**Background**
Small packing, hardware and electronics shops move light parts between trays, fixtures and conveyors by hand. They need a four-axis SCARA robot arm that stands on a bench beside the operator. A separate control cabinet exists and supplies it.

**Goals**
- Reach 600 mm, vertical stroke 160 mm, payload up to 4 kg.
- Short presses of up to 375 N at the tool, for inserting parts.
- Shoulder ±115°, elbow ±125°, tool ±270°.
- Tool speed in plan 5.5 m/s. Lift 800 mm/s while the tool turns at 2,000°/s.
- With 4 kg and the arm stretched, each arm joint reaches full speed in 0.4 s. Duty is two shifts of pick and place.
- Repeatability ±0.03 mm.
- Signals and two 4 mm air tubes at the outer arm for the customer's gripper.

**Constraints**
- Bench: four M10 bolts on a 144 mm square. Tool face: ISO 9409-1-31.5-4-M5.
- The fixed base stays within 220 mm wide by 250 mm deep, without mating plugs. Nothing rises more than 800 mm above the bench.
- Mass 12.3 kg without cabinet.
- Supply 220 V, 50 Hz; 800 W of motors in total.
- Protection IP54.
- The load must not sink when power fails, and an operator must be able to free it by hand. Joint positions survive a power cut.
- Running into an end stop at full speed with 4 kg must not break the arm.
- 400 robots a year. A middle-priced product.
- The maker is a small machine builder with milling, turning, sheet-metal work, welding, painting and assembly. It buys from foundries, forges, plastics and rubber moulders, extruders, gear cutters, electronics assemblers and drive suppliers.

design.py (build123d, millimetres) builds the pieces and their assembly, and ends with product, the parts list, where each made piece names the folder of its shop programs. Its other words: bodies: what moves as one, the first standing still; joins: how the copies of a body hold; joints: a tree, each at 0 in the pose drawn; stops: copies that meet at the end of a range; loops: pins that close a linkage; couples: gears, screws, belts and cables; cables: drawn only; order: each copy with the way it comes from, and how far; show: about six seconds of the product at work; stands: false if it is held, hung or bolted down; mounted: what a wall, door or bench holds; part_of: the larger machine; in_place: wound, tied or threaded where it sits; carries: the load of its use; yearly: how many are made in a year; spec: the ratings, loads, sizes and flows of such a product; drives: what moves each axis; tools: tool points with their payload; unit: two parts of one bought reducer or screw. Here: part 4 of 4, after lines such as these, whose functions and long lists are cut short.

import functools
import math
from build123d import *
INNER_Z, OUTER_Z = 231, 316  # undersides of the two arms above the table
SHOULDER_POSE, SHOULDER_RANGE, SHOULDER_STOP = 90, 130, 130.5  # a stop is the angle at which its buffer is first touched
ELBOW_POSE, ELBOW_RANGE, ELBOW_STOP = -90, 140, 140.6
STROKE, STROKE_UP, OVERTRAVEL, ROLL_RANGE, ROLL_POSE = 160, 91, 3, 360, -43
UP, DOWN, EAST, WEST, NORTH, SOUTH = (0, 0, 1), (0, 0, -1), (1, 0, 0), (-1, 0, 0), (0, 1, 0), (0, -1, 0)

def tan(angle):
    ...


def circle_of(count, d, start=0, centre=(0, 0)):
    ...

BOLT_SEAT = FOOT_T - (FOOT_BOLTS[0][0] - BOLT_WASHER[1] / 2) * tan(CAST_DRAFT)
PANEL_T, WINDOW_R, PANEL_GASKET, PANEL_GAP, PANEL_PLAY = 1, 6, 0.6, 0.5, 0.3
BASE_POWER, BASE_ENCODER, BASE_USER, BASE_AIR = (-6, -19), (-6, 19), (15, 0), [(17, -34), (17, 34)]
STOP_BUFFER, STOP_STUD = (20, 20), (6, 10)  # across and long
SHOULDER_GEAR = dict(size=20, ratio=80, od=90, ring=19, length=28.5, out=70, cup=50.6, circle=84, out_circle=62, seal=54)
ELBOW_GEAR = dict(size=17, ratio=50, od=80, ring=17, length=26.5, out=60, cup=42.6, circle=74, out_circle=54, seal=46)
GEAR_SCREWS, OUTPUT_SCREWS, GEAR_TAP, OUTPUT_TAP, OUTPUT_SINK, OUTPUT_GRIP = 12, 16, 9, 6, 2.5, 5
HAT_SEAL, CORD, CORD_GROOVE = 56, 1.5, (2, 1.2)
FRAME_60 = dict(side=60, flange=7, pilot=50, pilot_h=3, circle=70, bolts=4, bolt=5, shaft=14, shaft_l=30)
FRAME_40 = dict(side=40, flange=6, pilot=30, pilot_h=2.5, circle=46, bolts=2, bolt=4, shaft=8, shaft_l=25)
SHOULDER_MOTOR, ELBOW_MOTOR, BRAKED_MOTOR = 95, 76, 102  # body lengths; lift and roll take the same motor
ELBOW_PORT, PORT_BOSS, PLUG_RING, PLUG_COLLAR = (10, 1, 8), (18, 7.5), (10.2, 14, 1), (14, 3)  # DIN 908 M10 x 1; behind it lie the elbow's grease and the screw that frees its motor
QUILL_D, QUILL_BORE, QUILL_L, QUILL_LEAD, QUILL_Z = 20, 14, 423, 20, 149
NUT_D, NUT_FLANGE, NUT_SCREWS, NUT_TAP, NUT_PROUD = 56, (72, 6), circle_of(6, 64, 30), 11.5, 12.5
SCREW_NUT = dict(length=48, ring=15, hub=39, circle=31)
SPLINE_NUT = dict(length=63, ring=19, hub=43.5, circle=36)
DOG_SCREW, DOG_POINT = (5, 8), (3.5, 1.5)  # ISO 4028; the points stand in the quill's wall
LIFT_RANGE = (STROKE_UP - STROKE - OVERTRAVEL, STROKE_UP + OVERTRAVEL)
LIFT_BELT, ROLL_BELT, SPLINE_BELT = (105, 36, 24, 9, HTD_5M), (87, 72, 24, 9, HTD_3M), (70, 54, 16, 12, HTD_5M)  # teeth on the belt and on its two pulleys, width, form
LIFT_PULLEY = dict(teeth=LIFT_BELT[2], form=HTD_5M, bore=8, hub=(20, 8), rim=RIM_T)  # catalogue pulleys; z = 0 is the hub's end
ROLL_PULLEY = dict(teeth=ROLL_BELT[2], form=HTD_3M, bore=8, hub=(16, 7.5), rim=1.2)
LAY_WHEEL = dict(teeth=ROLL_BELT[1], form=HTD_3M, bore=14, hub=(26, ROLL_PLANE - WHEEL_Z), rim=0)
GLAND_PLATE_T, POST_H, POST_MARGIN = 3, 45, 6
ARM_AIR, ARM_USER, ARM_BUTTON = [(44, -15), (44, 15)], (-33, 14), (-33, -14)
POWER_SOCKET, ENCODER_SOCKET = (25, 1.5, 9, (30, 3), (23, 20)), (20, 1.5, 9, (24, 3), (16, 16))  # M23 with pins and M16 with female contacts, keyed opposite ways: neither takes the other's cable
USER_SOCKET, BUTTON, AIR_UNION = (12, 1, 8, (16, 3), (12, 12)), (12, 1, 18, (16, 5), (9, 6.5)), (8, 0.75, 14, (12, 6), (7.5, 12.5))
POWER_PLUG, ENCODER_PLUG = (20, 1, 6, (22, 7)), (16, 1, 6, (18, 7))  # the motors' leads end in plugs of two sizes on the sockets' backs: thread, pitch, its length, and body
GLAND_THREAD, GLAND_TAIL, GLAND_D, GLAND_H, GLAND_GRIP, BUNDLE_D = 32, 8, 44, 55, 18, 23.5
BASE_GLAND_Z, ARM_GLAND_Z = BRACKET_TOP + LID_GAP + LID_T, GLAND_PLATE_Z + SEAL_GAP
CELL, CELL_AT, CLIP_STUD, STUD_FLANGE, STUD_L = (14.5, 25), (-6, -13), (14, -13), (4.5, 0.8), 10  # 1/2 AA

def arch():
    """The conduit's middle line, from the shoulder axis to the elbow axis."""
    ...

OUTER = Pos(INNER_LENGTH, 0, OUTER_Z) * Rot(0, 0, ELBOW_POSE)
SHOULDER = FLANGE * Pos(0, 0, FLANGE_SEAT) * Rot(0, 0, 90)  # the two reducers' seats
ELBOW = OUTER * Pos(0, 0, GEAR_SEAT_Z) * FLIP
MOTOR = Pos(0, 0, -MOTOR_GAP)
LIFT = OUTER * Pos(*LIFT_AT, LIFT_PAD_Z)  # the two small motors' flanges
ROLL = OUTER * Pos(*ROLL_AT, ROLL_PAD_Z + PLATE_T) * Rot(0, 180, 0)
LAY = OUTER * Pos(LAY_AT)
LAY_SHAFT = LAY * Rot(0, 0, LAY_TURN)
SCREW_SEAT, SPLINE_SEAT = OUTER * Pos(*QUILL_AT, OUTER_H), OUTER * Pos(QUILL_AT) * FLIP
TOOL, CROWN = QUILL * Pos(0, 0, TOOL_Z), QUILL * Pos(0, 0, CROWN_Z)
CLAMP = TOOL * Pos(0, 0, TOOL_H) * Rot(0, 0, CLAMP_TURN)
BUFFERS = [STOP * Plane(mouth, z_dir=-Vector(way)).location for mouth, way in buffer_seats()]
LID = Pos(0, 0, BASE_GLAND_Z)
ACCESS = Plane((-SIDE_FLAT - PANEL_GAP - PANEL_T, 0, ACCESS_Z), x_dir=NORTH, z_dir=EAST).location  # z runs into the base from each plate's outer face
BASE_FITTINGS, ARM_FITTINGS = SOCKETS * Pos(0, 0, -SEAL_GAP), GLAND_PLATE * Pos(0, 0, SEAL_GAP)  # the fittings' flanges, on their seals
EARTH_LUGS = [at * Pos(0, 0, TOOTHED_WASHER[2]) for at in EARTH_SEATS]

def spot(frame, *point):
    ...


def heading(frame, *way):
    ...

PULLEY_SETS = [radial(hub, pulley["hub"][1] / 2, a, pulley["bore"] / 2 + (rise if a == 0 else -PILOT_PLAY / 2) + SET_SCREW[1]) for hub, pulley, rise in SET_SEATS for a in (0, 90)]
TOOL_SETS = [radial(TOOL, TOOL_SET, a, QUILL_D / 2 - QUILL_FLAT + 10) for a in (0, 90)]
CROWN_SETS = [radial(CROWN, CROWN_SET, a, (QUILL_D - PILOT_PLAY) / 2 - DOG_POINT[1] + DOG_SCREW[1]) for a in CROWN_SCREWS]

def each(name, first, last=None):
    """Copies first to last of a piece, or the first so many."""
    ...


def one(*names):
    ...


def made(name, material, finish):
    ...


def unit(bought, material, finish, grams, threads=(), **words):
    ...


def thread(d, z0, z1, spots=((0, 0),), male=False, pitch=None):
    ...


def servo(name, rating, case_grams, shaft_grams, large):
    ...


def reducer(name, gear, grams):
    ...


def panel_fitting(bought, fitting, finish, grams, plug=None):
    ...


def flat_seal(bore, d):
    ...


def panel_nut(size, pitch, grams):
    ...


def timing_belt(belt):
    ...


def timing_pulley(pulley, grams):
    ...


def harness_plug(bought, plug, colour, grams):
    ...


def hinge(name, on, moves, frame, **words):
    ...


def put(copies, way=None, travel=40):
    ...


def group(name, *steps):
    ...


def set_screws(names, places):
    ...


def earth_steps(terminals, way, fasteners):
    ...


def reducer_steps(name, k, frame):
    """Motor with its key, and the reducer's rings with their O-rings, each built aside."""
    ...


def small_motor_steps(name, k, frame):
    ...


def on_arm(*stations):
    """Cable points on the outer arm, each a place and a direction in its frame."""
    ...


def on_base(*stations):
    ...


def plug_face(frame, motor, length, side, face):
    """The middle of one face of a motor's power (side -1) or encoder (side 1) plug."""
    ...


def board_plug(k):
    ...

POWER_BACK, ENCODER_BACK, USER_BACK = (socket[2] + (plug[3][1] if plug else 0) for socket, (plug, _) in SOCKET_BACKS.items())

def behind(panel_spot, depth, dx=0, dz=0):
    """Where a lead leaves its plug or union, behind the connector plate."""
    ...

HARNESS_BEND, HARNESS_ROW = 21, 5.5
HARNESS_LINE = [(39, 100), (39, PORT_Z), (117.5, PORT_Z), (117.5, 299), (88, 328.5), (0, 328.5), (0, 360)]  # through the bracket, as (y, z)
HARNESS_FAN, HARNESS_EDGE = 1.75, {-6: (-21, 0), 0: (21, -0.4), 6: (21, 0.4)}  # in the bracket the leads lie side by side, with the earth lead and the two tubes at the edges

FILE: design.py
def harness(lane, row):
    """One lead's way from behind the shoulder motor, up the bracket and over the arch to the elbow's gland.

    The bundle is laid straight with both joints at zero, so it twists by shoulder less elbow: at most 270 degrees over 750 mm. Leads and tubes are robot grades for 360 degrees a metre.
    """
    stations, line = [], [Vector(0, y, z) for y, z in HARNESS_LINE]
    for before, corner, after in zip(line, line[1:], line[2:]):
        come, go = (corner - before).normalized(), (after - corner).normalized()
        reach = HARNESS_BEND * tan(come.get_angle(go) / 2)
        x, layer = (lane, row) if after is line[-1] else HARNESS_EDGE[lane] if row == 1 else (HARNESS_FAN * lane, 0)
        stations += [(corner + way * side * reach + Vector(x, 0, 0) + way.cross(Vector(EAST)) * layer * HARNESS_ROW, way) for way, side in ((come, -1), (go, 1))]
    over = []
    for k in range(13):
        share, twist = 0.11 + k * 0.065, math.radians((SHOULDER_POSE - ELBOW_POSE) * k / 12)
        way = arch() % share
        inward, across = Vector(NORTH).cross(way), Vector(NORTH)
        a, b = lane * math.cos(twist) - row * HARNESS_ROW * math.sin(twist), lane * math.sin(twist) + row * HARNESS_ROW * math.cos(twist)
        over.append(["conduit", [round(v, 3) for v in arch() @ share + inward * a + across * b], [round(v, 4) for v in way]])
    return on_base(*stations) + over + on_arm(((row * HARNESS_ROW, lane, ARM_GLAND_Z - OUTER_Z - GLAND_TAIL), DOWN))


def lead(d, finish, terminal, lane, row, *on_the_arm, aside=0):
    """A lead from its terminal on the connector plate to the outer arm."""
    y = HARNESS_LINE[0][0] + row * HARNESS_ROW
    start = on_base((terminal, SOUTH), ((terminal[0] + aside, y, terminal[2] + terminal[1] - y + aside), UP))
    return {"d": d, "finish": finish, "through": start + harness(lane, row) + [s for part in on_the_arm for s in part]}


def arm_end(point, way):
    return [["outer arm", point, heading(OUTER, *way)]]


def under_plate(panel_spot, depth):
    return arm_end(spot(ARM_FITTINGS, *panel_spot, -depth), UP)


POWER, ENCODER, AIR, EARTH = "orange rubber", "green rubber", "blue plastic", "yellow rubber"
WHITE, BLUE, STAINLESS, ALLOY = "#eceeee paint", "#9fbbe4 plastic", "stainless steel 304", "aluminium 6061-T6"
BALL_SCREW, BALL_SPLINE = "ball screw spline shaft 20 x 20, hollow, 423 long, with rotary ball screw nut", "rotary ball spline nut 20 with support bearing"
GLAND = "swivel conduit gland M32 x 1.5 for 32 mm conduit, IP66, with strain relief insert"
BRAKED = "100 W, 0.32 N m, 40 mm frame, with 24 V holding brake"
SCREWS = {"Anchor washer": "ISO7089 M10", "Flange screw": "ISO4762 M5x12", "Shaft screw": "ISO4762 M5x12", "Motor screw": "ISO4762 M5x16", "Reducer screw": "ISO4762 M3x25",
          "Output screw": "ISO4762 M3x10", "Access screw": "ISO7380 M3x8", "Stud nut": "ISO4032 M3", "Connector plate screw": "ISO7380 M4x10", "Stop screw": "ISO4762 M6x20",
          "Earth stud": "STUD M4x10", "Earth screw": "ISO4762 M4x10", "Earth nut": "ISO4032 M4", "Bracket screw": "ISO4762 M4x10", "Lid screw": "ISO4762 M3x6", "Cap screw": "ISO7380 M3x12",
          "Elbow cap screw": "ISO7380 M3x6", "Block screw": "ISO7380 M4x8", "Cover screw": "ISO7380 M4x12", "Post screw": "ISO10642 M4x12", "Small motor screw": "ISO4762 M4x10",
          "Slot washer": "ISO7089 M4", "Slot screw": "ISO4762 M4x12", "Tension screw": "ISO4762 M4x16", "Set screw": "ISO4026 M4x5", "Layshaft screw": "ISO4762 M4x10",
          "Nut screw": "ISO4762 M4x16", "Nut pulley screw": "ISO4762 M5x16", "Spline pulley screw": "ISO4762 M5x25", "Collar screw": "ISO4762 M4x16", "Tool set screw": "ISO4026 M5x10",
          "Bottom screw": "ISO7380 M3x8", "Flange dowel": "ISO2338 6x12", "Drain screw": "ISO4762 M5x8", "Rim screw": "ISO7380 M4x10", "Sleeve screw": "ISO4762 M3x8"}

# Screws in metal go in with medium thread locker, which also seals the through holes: M3 at 2 N m, M4 at 3, M5 at 6, M6 at 10; set screws and screws in sheet at half that.
# The earth terminals are made up dry, at 2 N m, and each is tested to under 0.1 ohm. The stop post is bedded in sealant.
# Locker cracks ABS, so the covers' and the cap's screws go in dry, with a nylon patch, and are seated with 0.2 and 0.1 N m.
# The belts are set to 45 N a strand at the motors and to 110 N at the spline nut, so that no strand goes slack at peak torque (pulls of 50, 84 and 200 N); each has six teeth or more in mesh.
# The reducers take 20 and 14 g of grease; sealant under each shaft washer keeps it out of the keyway.
# After a crash into a stop, its buffer or bush is changed and the joint's zero is checked.
# Zero: shoulder and elbow where their notches line up, roll where the tool flange's pin hole points at the nose pads' notches, lift where the lower collar touches its buffer.
# A belt, the battery, the harness and each motor of the outer arm are changed under the covers and caps; the shoulder motor comes out upward on its flange, with the inner arm off.
product = {
    "name": "Four-axis SCARA robot, 600 mm reach",
    "yearly": 400,
    "pieces": {
        # The three castings are heat treated to T6 before they are milled; their steps leave that out
        **made("Base", "aluminium A356", WHITE), **made("Inner arm", "aluminium A356", WHITE), **made("Outer arm", "aluminium A356", WHITE),
        **made("Top cover", "ABS", BLUE), **made("Lower cover", "ABS", BLUE), **made("Shoulder cap", "ABS", BLUE),
        **made("Top gasket", "foam", "black rubber"), **made("Lower gasket", "foam", "black rubber"), **made("Window gasket", "foam", "black rubber"), **made("Cap gasket", "foam", "black rubber"),  # closed-cell EPDM
        **made("Access gasket", "rubber EPDM", "black rubber"), **made("Connector gasket", "rubber EPDM", "black rubber"), **made("Bracket gasket", "rubber EPDM", "black rubber"),
        **made("Lid gasket", "rubber EPDM", "black rubber"), **made("Bottom gasket", "rubber EPDM", "black rubber"),
        **made("Quill buffer", "rubber NBR", "black rubber"),  # 90 Shore A
        **made("Quill wiper", "felt", "grey felt"), **made("Sleeve wiper", "felt", "grey felt"),
        **made("Access plate", STAINLESS, STAINLESS), **made("Bracket foot", STAINLESS, STAINLESS),
        **made("Bracket side", STAINLESS, STAINLESS), **made("Bracket belly", STAINLESS, STAINLESS), **made("Bracket back", STAINLESS, STAINLESS),
        **made("Lid rail", STAINLESS, STAINLESS), **made("Bracket lid", STAINLESS, STAINLESS),
        **made("Elbow cap", "aluminium 5052-H32", "aluminium"), **made("Gland plate", "aluminium 5052-H32", "aluminium"), **made("Connector plate", "aluminium 5052-H32", "aluminium"),
        **made("Motor plate", ALLOY, "aluminium"), **made("Stop block", "aluminium 7075-T6", "aluminium"), **made("Stop post", ALLOY, "aluminium"), **made("Nut sleeve", ALLOY, "aluminium"),
        **made("Motor flange", ALLOY, "aluminium"), **made("Screw nut pulley", ALLOY, "aluminium"), **made("Spline pulley", ALLOY, "aluminium"),
        **made("Bottom plate", "aluminium 5052-H32", "aluminium"), **made("Pinion rim", STAINLESS, STAINLESS),
        **made("Layshaft housing", ALLOY, "aluminium"), **made("Bearing spacer", ALLOY, "aluminium"), **made("Inner spacer", ALLOY, "aluminium"), **made("Stop sleeve", ALLOY, "aluminium"),
        **made("Upper collar", ALLOY, "aluminium"), **made("Layshaft", "steel C45", "blackened steel"), **made("Shaft washer", STAINLESS, STAINLESS),
        **made("Tension cam", ALLOY, "aluminium"), **made("Lower collar", "stainless steel 303", "stainless steel 303"),
        **made("Tool flange", "stainless steel 303", "stainless steel 303"), **made("Battery board", "FR4", "green"),
        **servo("Shoulder", "400 W, 1.27 N m, 60 mm frame", 830, 280, True), **servo("Elbow", "200 W, 0.64 N m, 60 mm frame", 590, 190, True),
        **servo("Lift", BRAKED, 520, 120, False), **servo("Roll", BRAKED, 520, 120, False),
        **reducer("Shoulder", SHOULDER_GEAR, (370, 290, 150)), **reducer("Elbow", ELBOW_GEAR, (260, 200, 110)),
        "Flexspline O-ring": {"bought": f"ORING {HAT_SEAL}x{CORD}"},
        "Lip seal": unit("rotary shaft seal 25 x 52 x 7, type A, nbr", "rubber", "black rubber", 18),
        "Grease plug": unit("screw plug DIN908 M10x1, steel, hexagon socket 5", "steel", "zinc steel", 7.3, thread(ELBOW_PORT[0], 0, -ELBOW_PORT[2], male=True, pitch=ELBOW_PORT[1])),
        "Sealing ring": unit("flat sealing ring DIN 7603 10 x 14 x 1, aluminium, for M10", "aluminium", "aluminium", 0.2),
        "Motor key": unit("parallel key DIN6885 A 5 x 5 x 16, steel C45", "steel", "bright steel", 3),
        "Layshaft key": unit("parallel key DIN6885 A 5 x 5 x 16, steel C45", "steel", "bright steel", 3),
        "Dog screw": unit("set screw with dog point ISO 4028 M5 x 8", "steel", "blackened steel", 0.8, thread(DOG_SCREW[0], 0, DOG_POINT[1] - DOG_SCREW[1], male=True)),
        "Anchor bolt": unit("socket head cap screw M10, its length to suit the bench", "steel", "bright steel", 22, thread(10, 0, -BOLT_SEAT, male=True), hosted=True),  # drawn as far as the bench's face
        "Stop buffer": unit("urethane buffer 20 x 20, 75 Shore D, with one stud M6 x 10", "TPU", "#c8902e plastic", 12, thread(STOP_STUD[0], 0, -STOP_STUD[1], male=True)),
        "Stop bush": unit("urethane bush 20 x 32 x 20, 95 Shore A", "TPU", "#e8e6dc plastic", 11.5),
        "Boss seal": unit("rotary lip seal without spring 35 x 42 x 4, nbr", "rubber", "black rubber", 3),
        "Cap washer": {"bought": "NYLON M3"},
        "Quill": unit(BALL_SCREW, "bearing steel", "bright steel", 515),
        "Screw nut": unit(BALL_SCREW, "bearing steel", "bright steel", 270, thread(5, NUT_PROUD, NUT_PROUD - 10, circle_of(6, SCREW_NUT["circle"]))),
        "Screw nut housing": unit(BALL_SCREW, "bearing steel", "grey steel", 240),
        "Spline nut": unit(BALL_SPLINE, "bearing steel", "bright steel", 420, thread(5, NUT_PROUD, NUT_PROUD - 10, circle_of(6, SPLINE_NUT["circle"]))),
        "Spline nut housing": unit(BALL_SPLINE, "bearing steel", "grey steel", 230),
        "Lift belt": timing_belt(LIFT_BELT), "Roll belt": timing_belt(ROLL_BELT), "Spline belt": timing_belt(SPLINE_BELT),
        "Lift pulley": timing_pulley(LIFT_PULLEY, 40), "Roll pulley": timing_pulley(ROLL_PULLEY, 14), "Layshaft pulley": timing_pulley(LAY_WHEEL, 59),
        "Bearing outer ring": {"bought": "BEARING 6000"}, "Bearing inner ring": {"bought": "BEARING 6000"},
        "Circlip": unit("bore circlip DIN 472 26 x 1.2", "spring steel", "blackened steel", 1.6, flexible=True),
        "Layshaft washer": unit("large washer ISO 7093 M4", "steel", "zinc steel", 0.8), "Block washer": unit("large washer ISO 7093 M4", "steel", "zinc steel", 0.8),
        "Post": unit("hexagon standoff M4 x 45, male and female, aluminium", "aluminium", "aluminium", 5, thread(4, 0, -8, male=True) + thread(4, POST_H, POST_H - 10)),
        "Gland": unit(GLAND, "PA6", "black plastic", 16, thread(GLAND_THREAD, 0, -GLAND_TAIL, male=True, pitch=1.5)),
        "Gland swivel": unit(GLAND, "PA6", "black plastic", 24),
        "Gland nut": panel_nut(GLAND_THREAD, 1.5, 11),
        "Conduit": unit("corrugated conduit, polyamide, 32 mm, cut to length", "PA6", "black plastic", 75, flexible=True),
        "Power socket": panel_fitting("circular feed-through panel socket M23, M25 body, 18 pins and earth, key at 0 degrees, 400 V, 10 A, IP67", POWER_SOCKET, "nickel", 45, POWER_PLUG),
        "Encoder socket": panel_fitting("circular feed-through panel socket M16, M20 body, 19 female contacts, key at 180 degrees, 60 V, 2 A, IP67", ENCODER_SOCKET, "nickel", 27, ENCODER_PLUG),
        "User socket": panel_fitting("circular panel socket M12, A-coded, IEC 61076-2-101, 17 pins with solder cups, 30 V, 1.5 A, IP67 unmated", USER_SOCKET, "nickel", 12),
        "Power plug": harness_plug("keyed circular plug M20 x 1 with crimp contacts, 18 pins and earth, 400 V, 10 A", POWER_PLUG, "orange", 10),
        "Encoder plug": harness_plug("keyed circular plug M16 x 1 with crimp contacts, 19 pins, 60 V, 2 A", ENCODER_PLUG, "green", 6.5),
        "Brake release button": panel_fitting("panel push button 12 mm, momentary, raised, 24 V 2 A, IP65", BUTTON, "black plastic", 10),
        "Air union": panel_fitting("push-in bulkhead union M8 x 0.75, 4 mm tube, 10 bar", AIR_UNION, "nickel", 5),
        "Socket nut": panel_nut(25, 1.5, 8), "Encoder socket nut": panel_nut(20, 1.5, 4.7), "Panel nut": panel_nut(12, 1, 1.7), "Union nut": panel_nut(8, 0.75, 1),
        **{name: flat_seal(fitting[0], fitting[3][0]) for name, fitting in (("Power socket seal", POWER_SOCKET), ("Encoder socket seal", ENCODER_SOCKET), ("Panel seal", USER_SOCKET), ("Union seal", AIR_UNION))},
        "Gland seal": flat_seal(GLAND_THREAD, GLAND_D - 2),
        "Earth lug": unit("ring terminal M4, 1.5 mm2", "copper", "tin", 0.8),
        "Toothed washer": unit("serrated lock washer DIN 6798 A M4, 4.3 x 8 x 0.5", "steel", "zinc steel", 0.14),
        "Spring washer": unit("spring lock washer M4, DIN 127 B, 4.1 x 7.6 x 0.9", "steel", "zinc steel", 0.2),
        "Weld stud": unit("weld stud M3 x 10, ISO 13918 PT, stainless", STAINLESS, STAINLESS, 0.6, thread(3, STUD_FLANGE[1], STUD_L, male=True)),
        "Board spacer": unit("spacer sleeve 3.2 x 6 x 4, nylon", "PA6", "white plastic", 0.1),
        "Cell clip": unit("nylon clip for a 14.5 mm cell, M3", "PA6", "white plastic", 1, flexible=True),
        "Encoder cell": unit("lithium thionyl chloride primary cell ER14250, 3.6 V, 1.2 Ah, with lead and two-pin plug", "steel", "purple plastic", 10),
        **{name: {"bought": standard, "finish": "bright steel"} for name, standard in SCREWS.items()},
    },
    "bodies": {
        "base": one("Base"),
        "shoulder rotor": one("Shoulder motor shaft", "Shoulder wave generator", "Motor key", "Shaft washer", "Shaft screw"),
        "inner arm": one("Inner arm", "Shoulder circular spline", "Shoulder O-ring", "Shoulder cap", "Cap gasket", "Cap washer", "Cap screw", "Drain screw", "Sealing ring", "Grease plug", "Elbow cap",
                         "Stop block", "Stop bush", "Block washer", "Block screw", "Elbow circular spline", "Elbow O-ring")
        + each("Output screw", 2 * OUTPUT_SCREWS) + each("Elbow cap screw", 3),
        "outer arm": one("Outer arm", "Elbow motor", "Elbow flexspline", "Top gasket", "Top cover", "Lower gasket", "Lower cover", "Gland plate", "Window gasket", "Brake release button",
                         "Lift motor", "Roll motor", "Layshaft housing", "Bearing spacer", "Circlip", "Lift belt", "Roll belt", "Spline belt", "Screw nut housing", "Spline nut housing",
                         "Boss seal", "Sleeve wiper", "Gland seal", "Earth stud", "Earth nut")
        + ["Flexspline O-ring-2", "Lip seal-2", "User socket-2", "Gland-2", "Gland nut-2"]
        + each("Toothed washer", 3, 5) + each("Earth lug", 3, 5) + each("Spring washer", 3, 5) + each("Earth screw", 3, 4) + each("Panel seal", 2, 3) + each("Union seal", 3, 4)
        + each("Motor screw", 5, 8) + each("Reducer screw", GEAR_SCREWS + 1, 2 * GEAR_SCREWS) + each("Cover screw", 10) + each("Post", 4) + each("Post screw", 4) + each("Panel nut", 2, 3)
        + each("Air union", 3, 4) + each("Union nut", 3, 4) + each("Motor plate", 2) + each("Small motor screw", 4) + each("Slot washer", 11) + each("Slot screw", 11)
        + each("Tension cam", 3) + each("Tension screw", 3) + each("Bearing outer ring", 2) + each("Nut screw", 12),
        "elbow rotor": one("Elbow motor shaft", "Elbow wave generator") + ["Motor key-2", "Shaft washer-2", "Shaft screw-2"],
        "lift rotor": one("Lift motor shaft", "Lift pulley") + each("Set screw", 2),
        "screw nut": one("Screw nut", "Screw nut pulley", "Nut sleeve", "Quill wiper", "Quill buffer") + each("Nut pulley screw", 6) + each("Sleeve screw", 3),
        "roll rotor": one("Roll motor shaft", "Roll pulley") + each("Set screw", 3, 4),
        "layshaft": one("Layshaft", "Layshaft key", "Layshaft pulley", "Inner spacer", "Layshaft washer", "Layshaft screw", "Pinion rim", "Rim screw") + each("Bearing inner ring", 2) + each("Set screw", 5, 6),
        "spline nut": one("Spline nut", "Spline pulley", "Stop sleeve") + ["Quill wiper-2", "Quill buffer-2"] + each("Spline pulley screw", 6),
        "quill": one("Quill", "Upper collar", "Lower collar", "Collar screw", "Tool flange") + each("Tool set screw", 2) + each("Dog screw", 2),
        "conduit": one("Conduit") + each("Gland swivel", 2),
    },
    "joins": [  # the bracket is TIG welded; the studs are welded by capacitor discharge
        *[[side, other, "weld"] for side in each("Bracket side", 2) for other in one("Bracket belly", "Bracket back", "Bracket foot")],
        *[[other, "Bracket foot-1", "weld"] for other in one("Bracket belly", "Bracket back")],
        *[["Lid rail-1", other, "weld"] for other in each("Bracket side", 2) + one("Bracket back")],
        *[[stud, "Access plate-1", "weld"] for stud in each("Weld stud", 3)],
        ["Lip seal-1", "Motor flange-1", "press"], ["Lip seal-2", "Outer arm-1", "press"],
        ["Flange dowel-1", "Base-1", "press"], ["Stop bush-1", "Inner arm-1", "press"], ["Stop block-1", "Stop bush-1", "press"],
        ["Boss seal-1", "Top cover-1", "press"], ["Earth stud-1", "Gland plate-1", "press"],
        ["Cap gasket-1", "Inner arm-1", "glue"], ["Window gasket-1", "Gland plate-1", "glue"], ["Quill wiper-1", "Nut sleeve-1", "glue"], ["Sleeve wiper-1", "Lower cover-1", "glue"],
        *[[ring, "Layshaft-1", "press"] for ring in each("Bearing inner ring", 2)],
        ["Quill buffer-1", "Nut sleeve-1", "glue"], ["Quill buffer-2", "Stop sleeve-1", "glue"],
        ["Lower collar-1", "Quill-1", "clamp"], ["Encoder cell-1", "Cell clip-1", "clamp"],
        *[["Conduit-1", swivel, "snap"] for swivel in each("Gland swivel", 2)],
    ],
    "joints": [  # shoulder and elbow end just short of their buffers, and the controller keeps the lift to its 160 mm stroke, 3 mm short of each; the roll axis has no stop
        hinge("shoulder", "base", "inner arm", SHOULDER, range=[-SHOULDER_RANGE - SHOULDER_POSE, SHOULDER_RANGE - SHOULDER_POSE]),
        hinge("elbow", "inner arm", "outer arm", ELBOW, range=[-ELBOW_RANGE - ELBOW_POSE, ELBOW_RANGE - ELBOW_POSE]),
        hinge("roll", "outer arm", "spline nut", SPLINE_SEAT, range=[-ROLL_RANGE, ROLL_RANGE]),
        {"name": "lift", "type": "slide", "on": "spline nut", "moves": "quill", "at": spot(SPLINE_SEAT, 0, 0, 0), "axis": UP, "range": list(LIFT_RANGE)},
        hinge("shoulder rotor", "base", "shoulder rotor", SHOULDER * MOTOR), hinge("elbow rotor", "outer arm", "elbow rotor", ELBOW * MOTOR),
        hinge("screw nut", "outer arm", "screw nut", SCREW_SEAT), hinge("lift rotor", "outer arm", "lift rotor", LIFT),
        hinge("layshaft", "outer arm", "layshaft", LAY), hinge("roll rotor", "outer arm", "roll rotor", ROLL),
        hinge("conduit", "base", "conduit", LID),
    ],
    "loops": [{"between": ["conduit", "outer arm"], "at": spot(ARM_FITTINGS, 0, 0, 10), "axis": UP}],
    "stops": [{"joint": "lift", "at": LIFT_RANGE[0], "between": ["Upper collar-1", "Quill buffer-1"]}, {"joint": "lift", "at": LIFT_RANGE[1], "between": ["Lower collar-1", "Quill buffer-2"]}],
    "couples": [  # with the flexspline held, the circular spline turns with the motor, once in ratio + 1 turns
        {"follows": "shoulder rotor", "drive": "shoulder", "ratio": SHOULDER_GEAR["ratio"] + 1, "between": one("Shoulder wave generator", "Shoulder circular spline"), "unit": True},
        {"follows": "elbow rotor", "drive": "elbow", "ratio": -ELBOW_GEAR["ratio"] - 1, "between": one("Elbow wave generator", "Elbow circular spline"), "unit": True},
        # The screw nut also turns with the roll axis, turn for turn, to keep the height; here it follows the lift alone
        {"follows": "screw nut", "drive": "lift", "ratio": -360 / QUILL_LEAD, "between": one("Screw nut", "Quill"), "unit": True},
        {"follows": "lift rotor", "drive": "screw nut", "between": one("Lift pulley", "Screw nut pulley"), "belt": "Lift belt-1"},
        {"follows": "layshaft", "drive": "roll", "between": one("Layshaft", "Spline pulley"), "belt": "Spline belt-1"},
        {"follows": "roll rotor", "drive": "layshaft", "between": one("Roll pulley", "Layshaft pulley"), "belt": "Roll belt-1"},
    ],
    "drives": [  # shoulder and elbow are rated by their reducers, which bear less than motor and ratio would give
        {"joint": "shoulder", "by": one("Shoulder motor", "Shoulder motor shaft"), "rated": 34, "peak": 74, "speed": 342},
        {"joint": "elbow", "by": one("Elbow motor", "Elbow motor shaft"), "rated": 16, "peak": 34, "speed": 543},
        {"joint": "lift", "by": one("Lift motor", "Lift motor shaft"), "rated": 125, "peak": 375, "speed": 1111, "brake": True, "with": "roll"},
        # The quill could screw itself down through the held screw nut by turning the spline nut, so the roll motor has a brake too: 3.2 N m there, against 0.15.
        {"joint": "roll", "by": one("Roll motor", "Roll motor shaft"), "rated": 2.9, "peak": 8.6, "speed": 2700, "brake": True},
    ],
    "tools": [{"on": "Tool flange-1", "at": spot(TOOL, 0, 0, 0), "payload_kg": 4}],
    # Supply rails; the cabinet with the four drives is left out, and the leads end at the connector plate.
    #   Motor power: cabinet drives 1 to 4, which fuse and limit it, 220 V three-phase, by the power socket (10 A a pin) and orange leads of 0.5 mm2.
    #     Shoulder 2.5 A rated, 7.5 A peak; elbow 1.3 and 3.9 A; lift and roll 1.1 and 3.3 A each.
    #   Brakes: 24 V, 0.3 A each, from the cabinet's brake output, on two more cores of the lift and roll motors' leads; a third brings 24 V to the release button, which frees both.
    #   Encoders: 5 V, 0.2 A each, and serial data, from drives 1 to 4 by the encoder socket and the green leads.
    #   Encoder backup: 3.6 V, under 1 mA, from the cell by the battery board (a diode against charging, 100 ohms against a short) to the back of the encoder socket, and on in each green lead.
    #   User lines: 24 V, 1.5 A, from socket to socket; two 4 mm air tubes, 6 bar, from union to union.
    #   Earth: from the power socket's earth pin and shell to the base; from a second terminal there to the outer arm; from a second one there to the gland plate's stud. Each orange lead earths its motor.
    #   The stop button is on the cabinet: on two channels it removes torque from all four drives and lets the brakes fall.
    "cables": [
        {"d": 5, "finish": POWER, "through": on_base((behind(BASE_POWER, POWER_BACK, 0, -6), SOUTH), ((-24, 15, 75), (-0.3, -0.6, 0.7)), (plug_face(SHOULDER * MOTOR, FRAME_60, SHOULDER_MOTOR, -1, DOWN), UP))},
        {"d": 5, "finish": ENCODER, "through": on_base((behind(BASE_ENCODER, ENCODER_BACK, 0, -6), SOUTH), ((-22, 28, 93), (-0.5, -0.8, 0.25)), (plug_face(SHOULDER * MOTOR, FRAME_60, SHOULDER_MOTOR, 1, DOWN), UP))},
        lead(5, POWER, behind(BASE_POWER, POWER_BACK, -6, 2), -6, -1, arm_end(plug_face(ELBOW * MOTOR, FRAME_60, ELBOW_MOTOR, -1, DOWN), DOWN)),
        lead(5, POWER, behind(BASE_POWER, POWER_BACK, 0, 2), 0, -1, on_arm(((8, 30, 98), (0.45, 0.65, -0.6)), ((42, 40, 70), (0.8, -0.2, -0.55))),
             arm_end(plug_face(LIFT, FRAME_40, BRAKED_MOTOR, -1, UP), DOWN)),
        lead(5, POWER, behind(BASE_POWER, POWER_BACK, 6, 2), 6, -1, on_arm(((8, 36, 102), (0.5, 0.6, -0.6)), ((52, 48, 68), (0.9, 0.05, -0.4)), ((125, 46, 66), (1, 0, 0.2)), ((162, 40, 92), (0.6, -0.45, 0.65))),
             arm_end(plug_face(ROLL, FRAME_40, BRAKED_MOTOR, -1, NORTH), SOUTH)),
        lead(5, ENCODER, behind(BASE_ENCODER, ENCODER_BACK, -6, 2), -9, 0, arm_end(plug_face(ELBOW * MOTOR, FRAME_60, ELBOW_MOTOR, 1, DOWN), DOWN)),
        lead(5, ENCODER, behind(BASE_ENCODER, ENCODER_BACK, 0, 2), -3, 0, on_arm(((15, 26, 97), (0.45, 0.7, -0.55)), ((46, 42, 63), (0.9, -0.1, -0.35))),
             arm_end(plug_face(LIFT, FRAME_40, BRAKED_MOTOR, 1, UP), DOWN)),
        lead(5, ENCODER, behind(BASE_ENCODER, ENCODER_BACK, 6, 2), 3, 0, on_arm(((20, 28, 101), (0.5, 0.6, -0.6)), ((52, 42, 73), (0.95, 0.05, -0.3)), ((120, 39, 72), (1, 0, 0.2)), ((150, 34, 94), (0.6, -0.45, 0.65))),
             arm_end(plug_face(ROLL, FRAME_40, BRAKED_MOTOR, 1, NORTH), SOUTH)),
        lead(5, "grey rubber", behind(BASE_USER, USER_BACK), 9, 0, on_arm(((0, 9, 121), DOWN), ((-16.5, 11.5, 104), (-1, 0.15, 0)), ((*ARM_USER, 121), UP)), under_plate(ARM_USER, USER_BACK)),
        lead(4, AIR, behind(BASE_AIR[0], AIR_UNION[2]), 0, 1, on_arm(((25, -7.5, 106), (1, -0.4, 0))), under_plate(ARM_AIR[0], AIR_UNION[2]), aside=8),

        lead(4, AIR, behind(BASE_AIR[1], AIR_UNION[2]), 6, 1, on_arm(((25, 10.5, 108), (1, 0.25, 0))), under_plate(ARM_AIR[1], AIR_UNION[2])),
        {"d": 3, "finish": EARTH, "through": on_base((behind(BASE_POWER, POWER_BACK, 6, -4), SOUTH), ((8, 30, 44), (0.4, -0.6, -0.7)), ((16, 24, 28), (0.1, 0.3, -1)), (spot(EARTH_LUGS[1], 14, 0, 2), NORTH))},
        {"d": 3, "finish": EARTH, "through": on_base((spot(EARTH_LUGS[0], 14, 0, 2), SOUTH), ((-28, 28, 28), (-0.7, 0, 0.7)), ((-36, 42, 65), (0, 0.2, 1)), ((-32, 44, 115), (0.15, 0, 1))) + harness(-6, 1)
         + on_arm(((16, -30, 104), (0.5, -0.75, -0.4))) + arm_end(spot(EARTH_LUGS[2], 14, 0, 2), EAST)},
        {"d": 3, "finish": EARTH, "through": arm_end(spot(EARTH_LUGS[3], 14, 0, 2), WEST) + on_arm(((80, -39, 104), (-0.7, -0.3, 0.65)), ((58, -40, 124), (-0.8, 0.2, 0.5))) + arm_end(spot(EARTH_LUGS[4], 14, 0, 2), WEST)},
        {"d": 3, "finish": "black rubber", "through": arm_end(spot(ARM_FITTINGS, *ARM_BUTTON, -BUTTON[2]), DOWN)
         + on_arm(((-44, 5, 66), (0, 0.45, -0.9)), ((-28, 40, 28), (0.8, 0.35, -0.4)), ((20, 44, 19), EAST)) + arm_end(plug_face(LIFT, FRAME_40, BRAKED_MOTOR, -1, WEST), EAST)},
        {"d": 3, "finish": "black rubber", "through": arm_end(spot(ARM_FITTINGS, ARM_BUTTON[0] + 3, ARM_BUTTON[1], -BUTTON[2]), DOWN)
         + on_arm(((-40, 8, 70), (0, 0.5, -0.85)), ((-24, 45, 38), (0.8, 0.35, -0.3)), ((110, 45, 42), EAST), ((172, 14, 68), (0.25, -0.6, 0.75))) + arm_end(plug_face(ROLL, FRAME_40, BRAKED_MOTOR, -1, UP), UP)},
        {"d": 2, "finish": "red rubber", "through": on_base((spot(ACCESS, CELL_AT[0] + CELL[1] / 2, CELL_AT[1], PANEL_T + 12), (0.5, 0.85, 0)), ((-48, 6, 56), (0, -0.5, 0.85)),
                                                            (board_plug(0), WEST))},
        {"d": 3, "finish": "black rubber", "through": on_base((board_plug(2), EAST), ((-25, -5, 62), (0.6, -0.6, -0.5)), ((-12, -25, 36), (0.6, 0, -0.8)), ((0, 0, 22), NORTH),  # a loop lets the plate off, plugged in
                                                              ((-22, 24, 45), (-0.5, 0.2, 0.85)), ((-24, 36, 80), (0.3, 0.3, 0.9)),
                                                              (behind(BASE_ENCODER, ENCODER_BACK, -6, -4), NORTH))},
    ],
    "order": [
        *reducer_steps("Shoulder", 1, SHOULDER),
        group("shoulder drive", put("Motor flange-1"), put("Lip seal-1", UP, 15), put("Stop post-1", UP, 15), put(each("Stop screw", 2), DOWN, 30),
              put("@Shoulder motor", DOWN, 40), put(each("Motor screw", 4), DOWN, 110)),
        put("Base-1"), put("Flange dowel-1", UP, 15), put("@shoulder drive", UP, 120), put(each("Flange screw", 6), UP, 30),
        # Each wave generator goes in after its rings, from the toothed end, and its hub is seen to enter the seal.
        put("@Shoulder reducer", UP, 40), put(each("Reducer screw", GEAR_SCREWS), UP, 40), put("Shoulder wave generator-1", UP, 40), put("Shaft washer-1", UP, 15), put("Shaft screw-1", UP, 25),
        *set_screws(each("Stop buffer", 2), BUFFERS),
        put("Inner arm-1", UP, 40), put(each("Output screw", OUTPUT_SCREWS), UP, 50), put("Cap gasket-1", UP, 15), put("Shoulder cap-1", UP, 15), put("Cap washer-1", UP, 10), put("Cap screw-1", UP, 20),
        put("Drain screw-1", DOWN, 12), put("Stop bush-1", UP, 25), put("Stop block-1", UP, 65), put("Block washer-1", DOWN, 10), put("Block screw-1", DOWN, 15),
        *reducer_steps("Elbow", 2, ELBOW), small_motor_steps("Lift", 1, LIFT), small_motor_steps("Roll", 2, ROLL),
        group("layshaft", put("Layshaft-1"), put("Layshaft key-1", heading(LAY_SHAFT, *EAST), 15), put("Layshaft pulley-1", UP, 60), *set_screws(each("Set screw", 5, 6), PULLEY_SETS[4:]),
              put("Layshaft housing-1", UP, 40), put(one("Bearing outer ring", "Bearing inner ring"), UP, 40), put(one("Bearing spacer", "Inner spacer"), UP, 35),
              put(["Bearing outer ring-2", "Bearing inner ring-2"], UP, 20), put("Circlip-1", UP, 10), put("Layshaft washer-1", UP, 10), put("Layshaft screw-1", UP, 20),
              put("Pinion rim-1", DOWN, 10), put("Rim screw-1", DOWN, 15)),
        group("gland plate", put("Gland plate-1"), put("Earth stud-1", UP, 15), *earth_steps([5], DOWN, "Earth nut-1"),
              put(["Gland seal-1", *each("Panel seal", 2, 3), *each("Union seal", 3, 4)], UP, 10), put(["Gland-2", "Gland swivel-2"], UP, 15), put("Gland nut-2", DOWN, 10),
              put(["User socket-2", "Brake release button-1", *each("Air union", 3, 4)], UP, 25), put(each("Panel nut", 2, 3) + each("Union nut", 3, 4), DOWN, 20)),
        group("nut sleeve", put("Nut sleeve-1"), put("Quill wiper-1", DOWN, 35), put("Quill buffer-1", UP, 10)),
        group("outer arm", put("Outer arm-1"), put("Lip seal-2", DOWN, 40), put("@Elbow motor", UP, 130), put(each("Motor screw", 5, 8), UP, 110),
              put("@Elbow reducer", DOWN, 40), put(each("Reducer screw", GEAR_SCREWS + 1, 2 * GEAR_SCREWS), DOWN, 40), put("Elbow wave generator-1", DOWN, 40), put("Shaft washer-2", DOWN, 15), put("Shaft screw-2", DOWN, 25),
              put(one("Spline nut housing", "Spline nut"), DOWN, 85), put(each("Nut screw", 7, 12), DOWN, 45),
              put(one("Screw nut housing", "Screw nut", "Quill"), UP, 290), put(each("Nut screw", 6), UP, 30),
              put("Screw nut pulley-1", UP, 160), put(each("Nut pulley screw", 6), UP, 165), put("@nut sleeve", UP, 135), put(each("Sleeve screw", 3), UP, 140),
              put("@layshaft", DOWN, 70), put(each("Slot washer", 9, 11), UP, 100), put(each("Slot screw", 9, 11), UP, 110),
              put("Spline pulley-1", DOWN, 170), put("Quill wiper-2", DOWN, 150), put("Stop sleeve-1", DOWN, 150), put(each("Spline pulley screw", 6), DOWN, 175), put("Quill buffer-2", DOWN, 135),
              put("@Roll drive", UP, 135), put("@Lift drive", UP, 115), put(each("Slot washer", 8), UP, 110), put(each("Slot screw", 8), UP, 120),
              {"put": one("Lift belt", "Roll belt", "Spline belt"), "in_place": "wound"},  # endless: hooked over the small pulley, then slid onto the rimless large one with the slots slack
              put(each("Tension cam", 3), UP, 110), put(each("Tension screw", 3), UP, 120),
              *earth_steps([3], UP, "Earth screw-3"), put(each("Post", 4), UP, 25)),
        put("@outer arm", UP, 40), put(each("Output screw", OUTPUT_SCREWS + 1, 2 * OUTPUT_SCREWS), DOWN, 75), put("Sealing ring-1", DOWN, 60), put("Grease plug-1", DOWN, 65),
        put("Elbow cap-1", DOWN, 10), put(each("Elbow cap screw", 3), DOWN, 15),
        group("bracket", put("Bracket side-1"), put(one("Bracket belly", "Bracket back"), EAST, 15), put("Bracket side-2", EAST, 15), put("Lid rail-1", UP, 15), put("Bracket foot-1", SOUTH, 15)),
        group("lid", put("Bracket lid-1"), put(one("Gland", "Gland swivel"), UP, 15), put("Lid gasket-1", DOWN, 15), put("Gland nut-1", DOWN, 10), put("Conduit-1", UP, 30)),
        group("connector plate", put("Connector plate-1"), put(one("Power socket seal", "Encoder socket seal", "Panel seal") + each("Union seal", 2), NORTH, 10),
              put(one("Power socket", "Encoder socket", "User socket") + each("Air union", 2), NORTH, 20),
              put(one("Socket nut", "Encoder socket nut", "Panel nut") + each("Union nut", 2), SOUTH, 20), put(one("Power plug", "Encoder plug"), SOUTH, 20)),
        group("access plate", put("Access plate-1"), put(each("Weld stud", 3), EAST, 10), put(each("Board spacer", 2) + one("Cell clip"), EAST, 15), put("Battery board-1", EAST, 20),
              put(each("Stud nut", 3), EAST, 20), put("Encoder cell-1", SOUTH, 35)),
        put(one("Bracket gasket", "Connector gasket"), NORTH, 30), put("Access gasket-1", WEST, 30),
        put("@bracket", NORTH, 110), put(each("Bracket screw", 4), NORTH, 65),
        # With the arm open, the harness is plugged into its motors and fittings and passed up through the gland; the top cover goes on over its free ends.
        put("@gland plate", UP, 30), put(each("Post screw", 4), UP, 20), *earth_steps([4], UP, "Earth screw-4"), put(one("Top gasket", "Window gasket"), UP, 175),
        group("top cover", put("Top cover-1"), put("Boss seal-1", UP, 10)), put("@top cover", UP, 175), put(each("Cover screw", 6), UP, 70),  # the seal centres the cover before its screws are seated
        group("lower cover", put("Lower cover-1"), put("Sleeve wiper-1", UP, 50)), put("Lower gasket-1", DOWN, 170), put("@lower cover", DOWN, 170), put(each("Cover screw", 7, 10), DOWN, 70),
        # Conduit and lid are drawn over the leads, which go on down the open bracket and out of the base's rear window; there their contacts latch into the plugs, and the user lead is soldered to its socket.
        put("@lid", UP, 30), put(each("Lid screw", 6), UP, 15),
        put("@connector plate", NORTH, 45), put(each("Connector plate screw", 4), NORTH, 35), put("@access plate", WEST, 45), put(each("Access screw", 4), WEST, 30),
        *earth_steps([1, 2], DOWN, each("Earth screw", 2)), put("Bottom gasket-1", DOWN, 20), put("Bottom plate-1", DOWN, 20), put(each("Bottom screw", 6), DOWN, 25),
        put("Upper collar-1", UP, 30), *set_screws(each("Dog screw", 2), CROWN_SETS),
        put("Lower collar-1", DOWN, 40), put("Collar screw-1", heading(CLAMP, *NORTH), 35), put("Tool flange-1", DOWN, 25), *set_screws(each("Tool set screw", 2), TOOL_SETS),
        put("Anchor washer-1", UP, 15), put("Anchor bolt-1", UP, 45),
    ],
    "show": [
        {"move": {"lift": -65}, "seconds": 0.6}, {"move": {"lift": 80}, "seconds": 0.6},
        {"move": {"shoulder": -135, "elbow": 150, "roll": 180}, "seconds": 1.8},
        {"move": {"lift": -65}, "seconds": 0.6}, {"move": {"lift": 80}, "seconds": 0.6},
        {"move": {"shoulder": 0, "elbow": 0, "roll": 0, "lift": 0}, "seconds": 1.8},
    ],
    "stands": False,
    "mounted": one("Base"),  # four M10 bolts hold it to the bench; one is drawn
    "part_of": "robot cell, with its bench and control cabinet",
    "carries": [{"on": one("Tool flange"), "newtons": 40}],
    "spec": {"grams": 12300, "volts": 220, "watts": 800, "ip": 54, "mates": [["Base-1", "holes 144"], ["Tool flange-1", "PCD 31.5"]],
             "loads": [{"on": "Tool flange-1", "newtons": 375, "way": UP}]},  # the lift's peak thrust
}
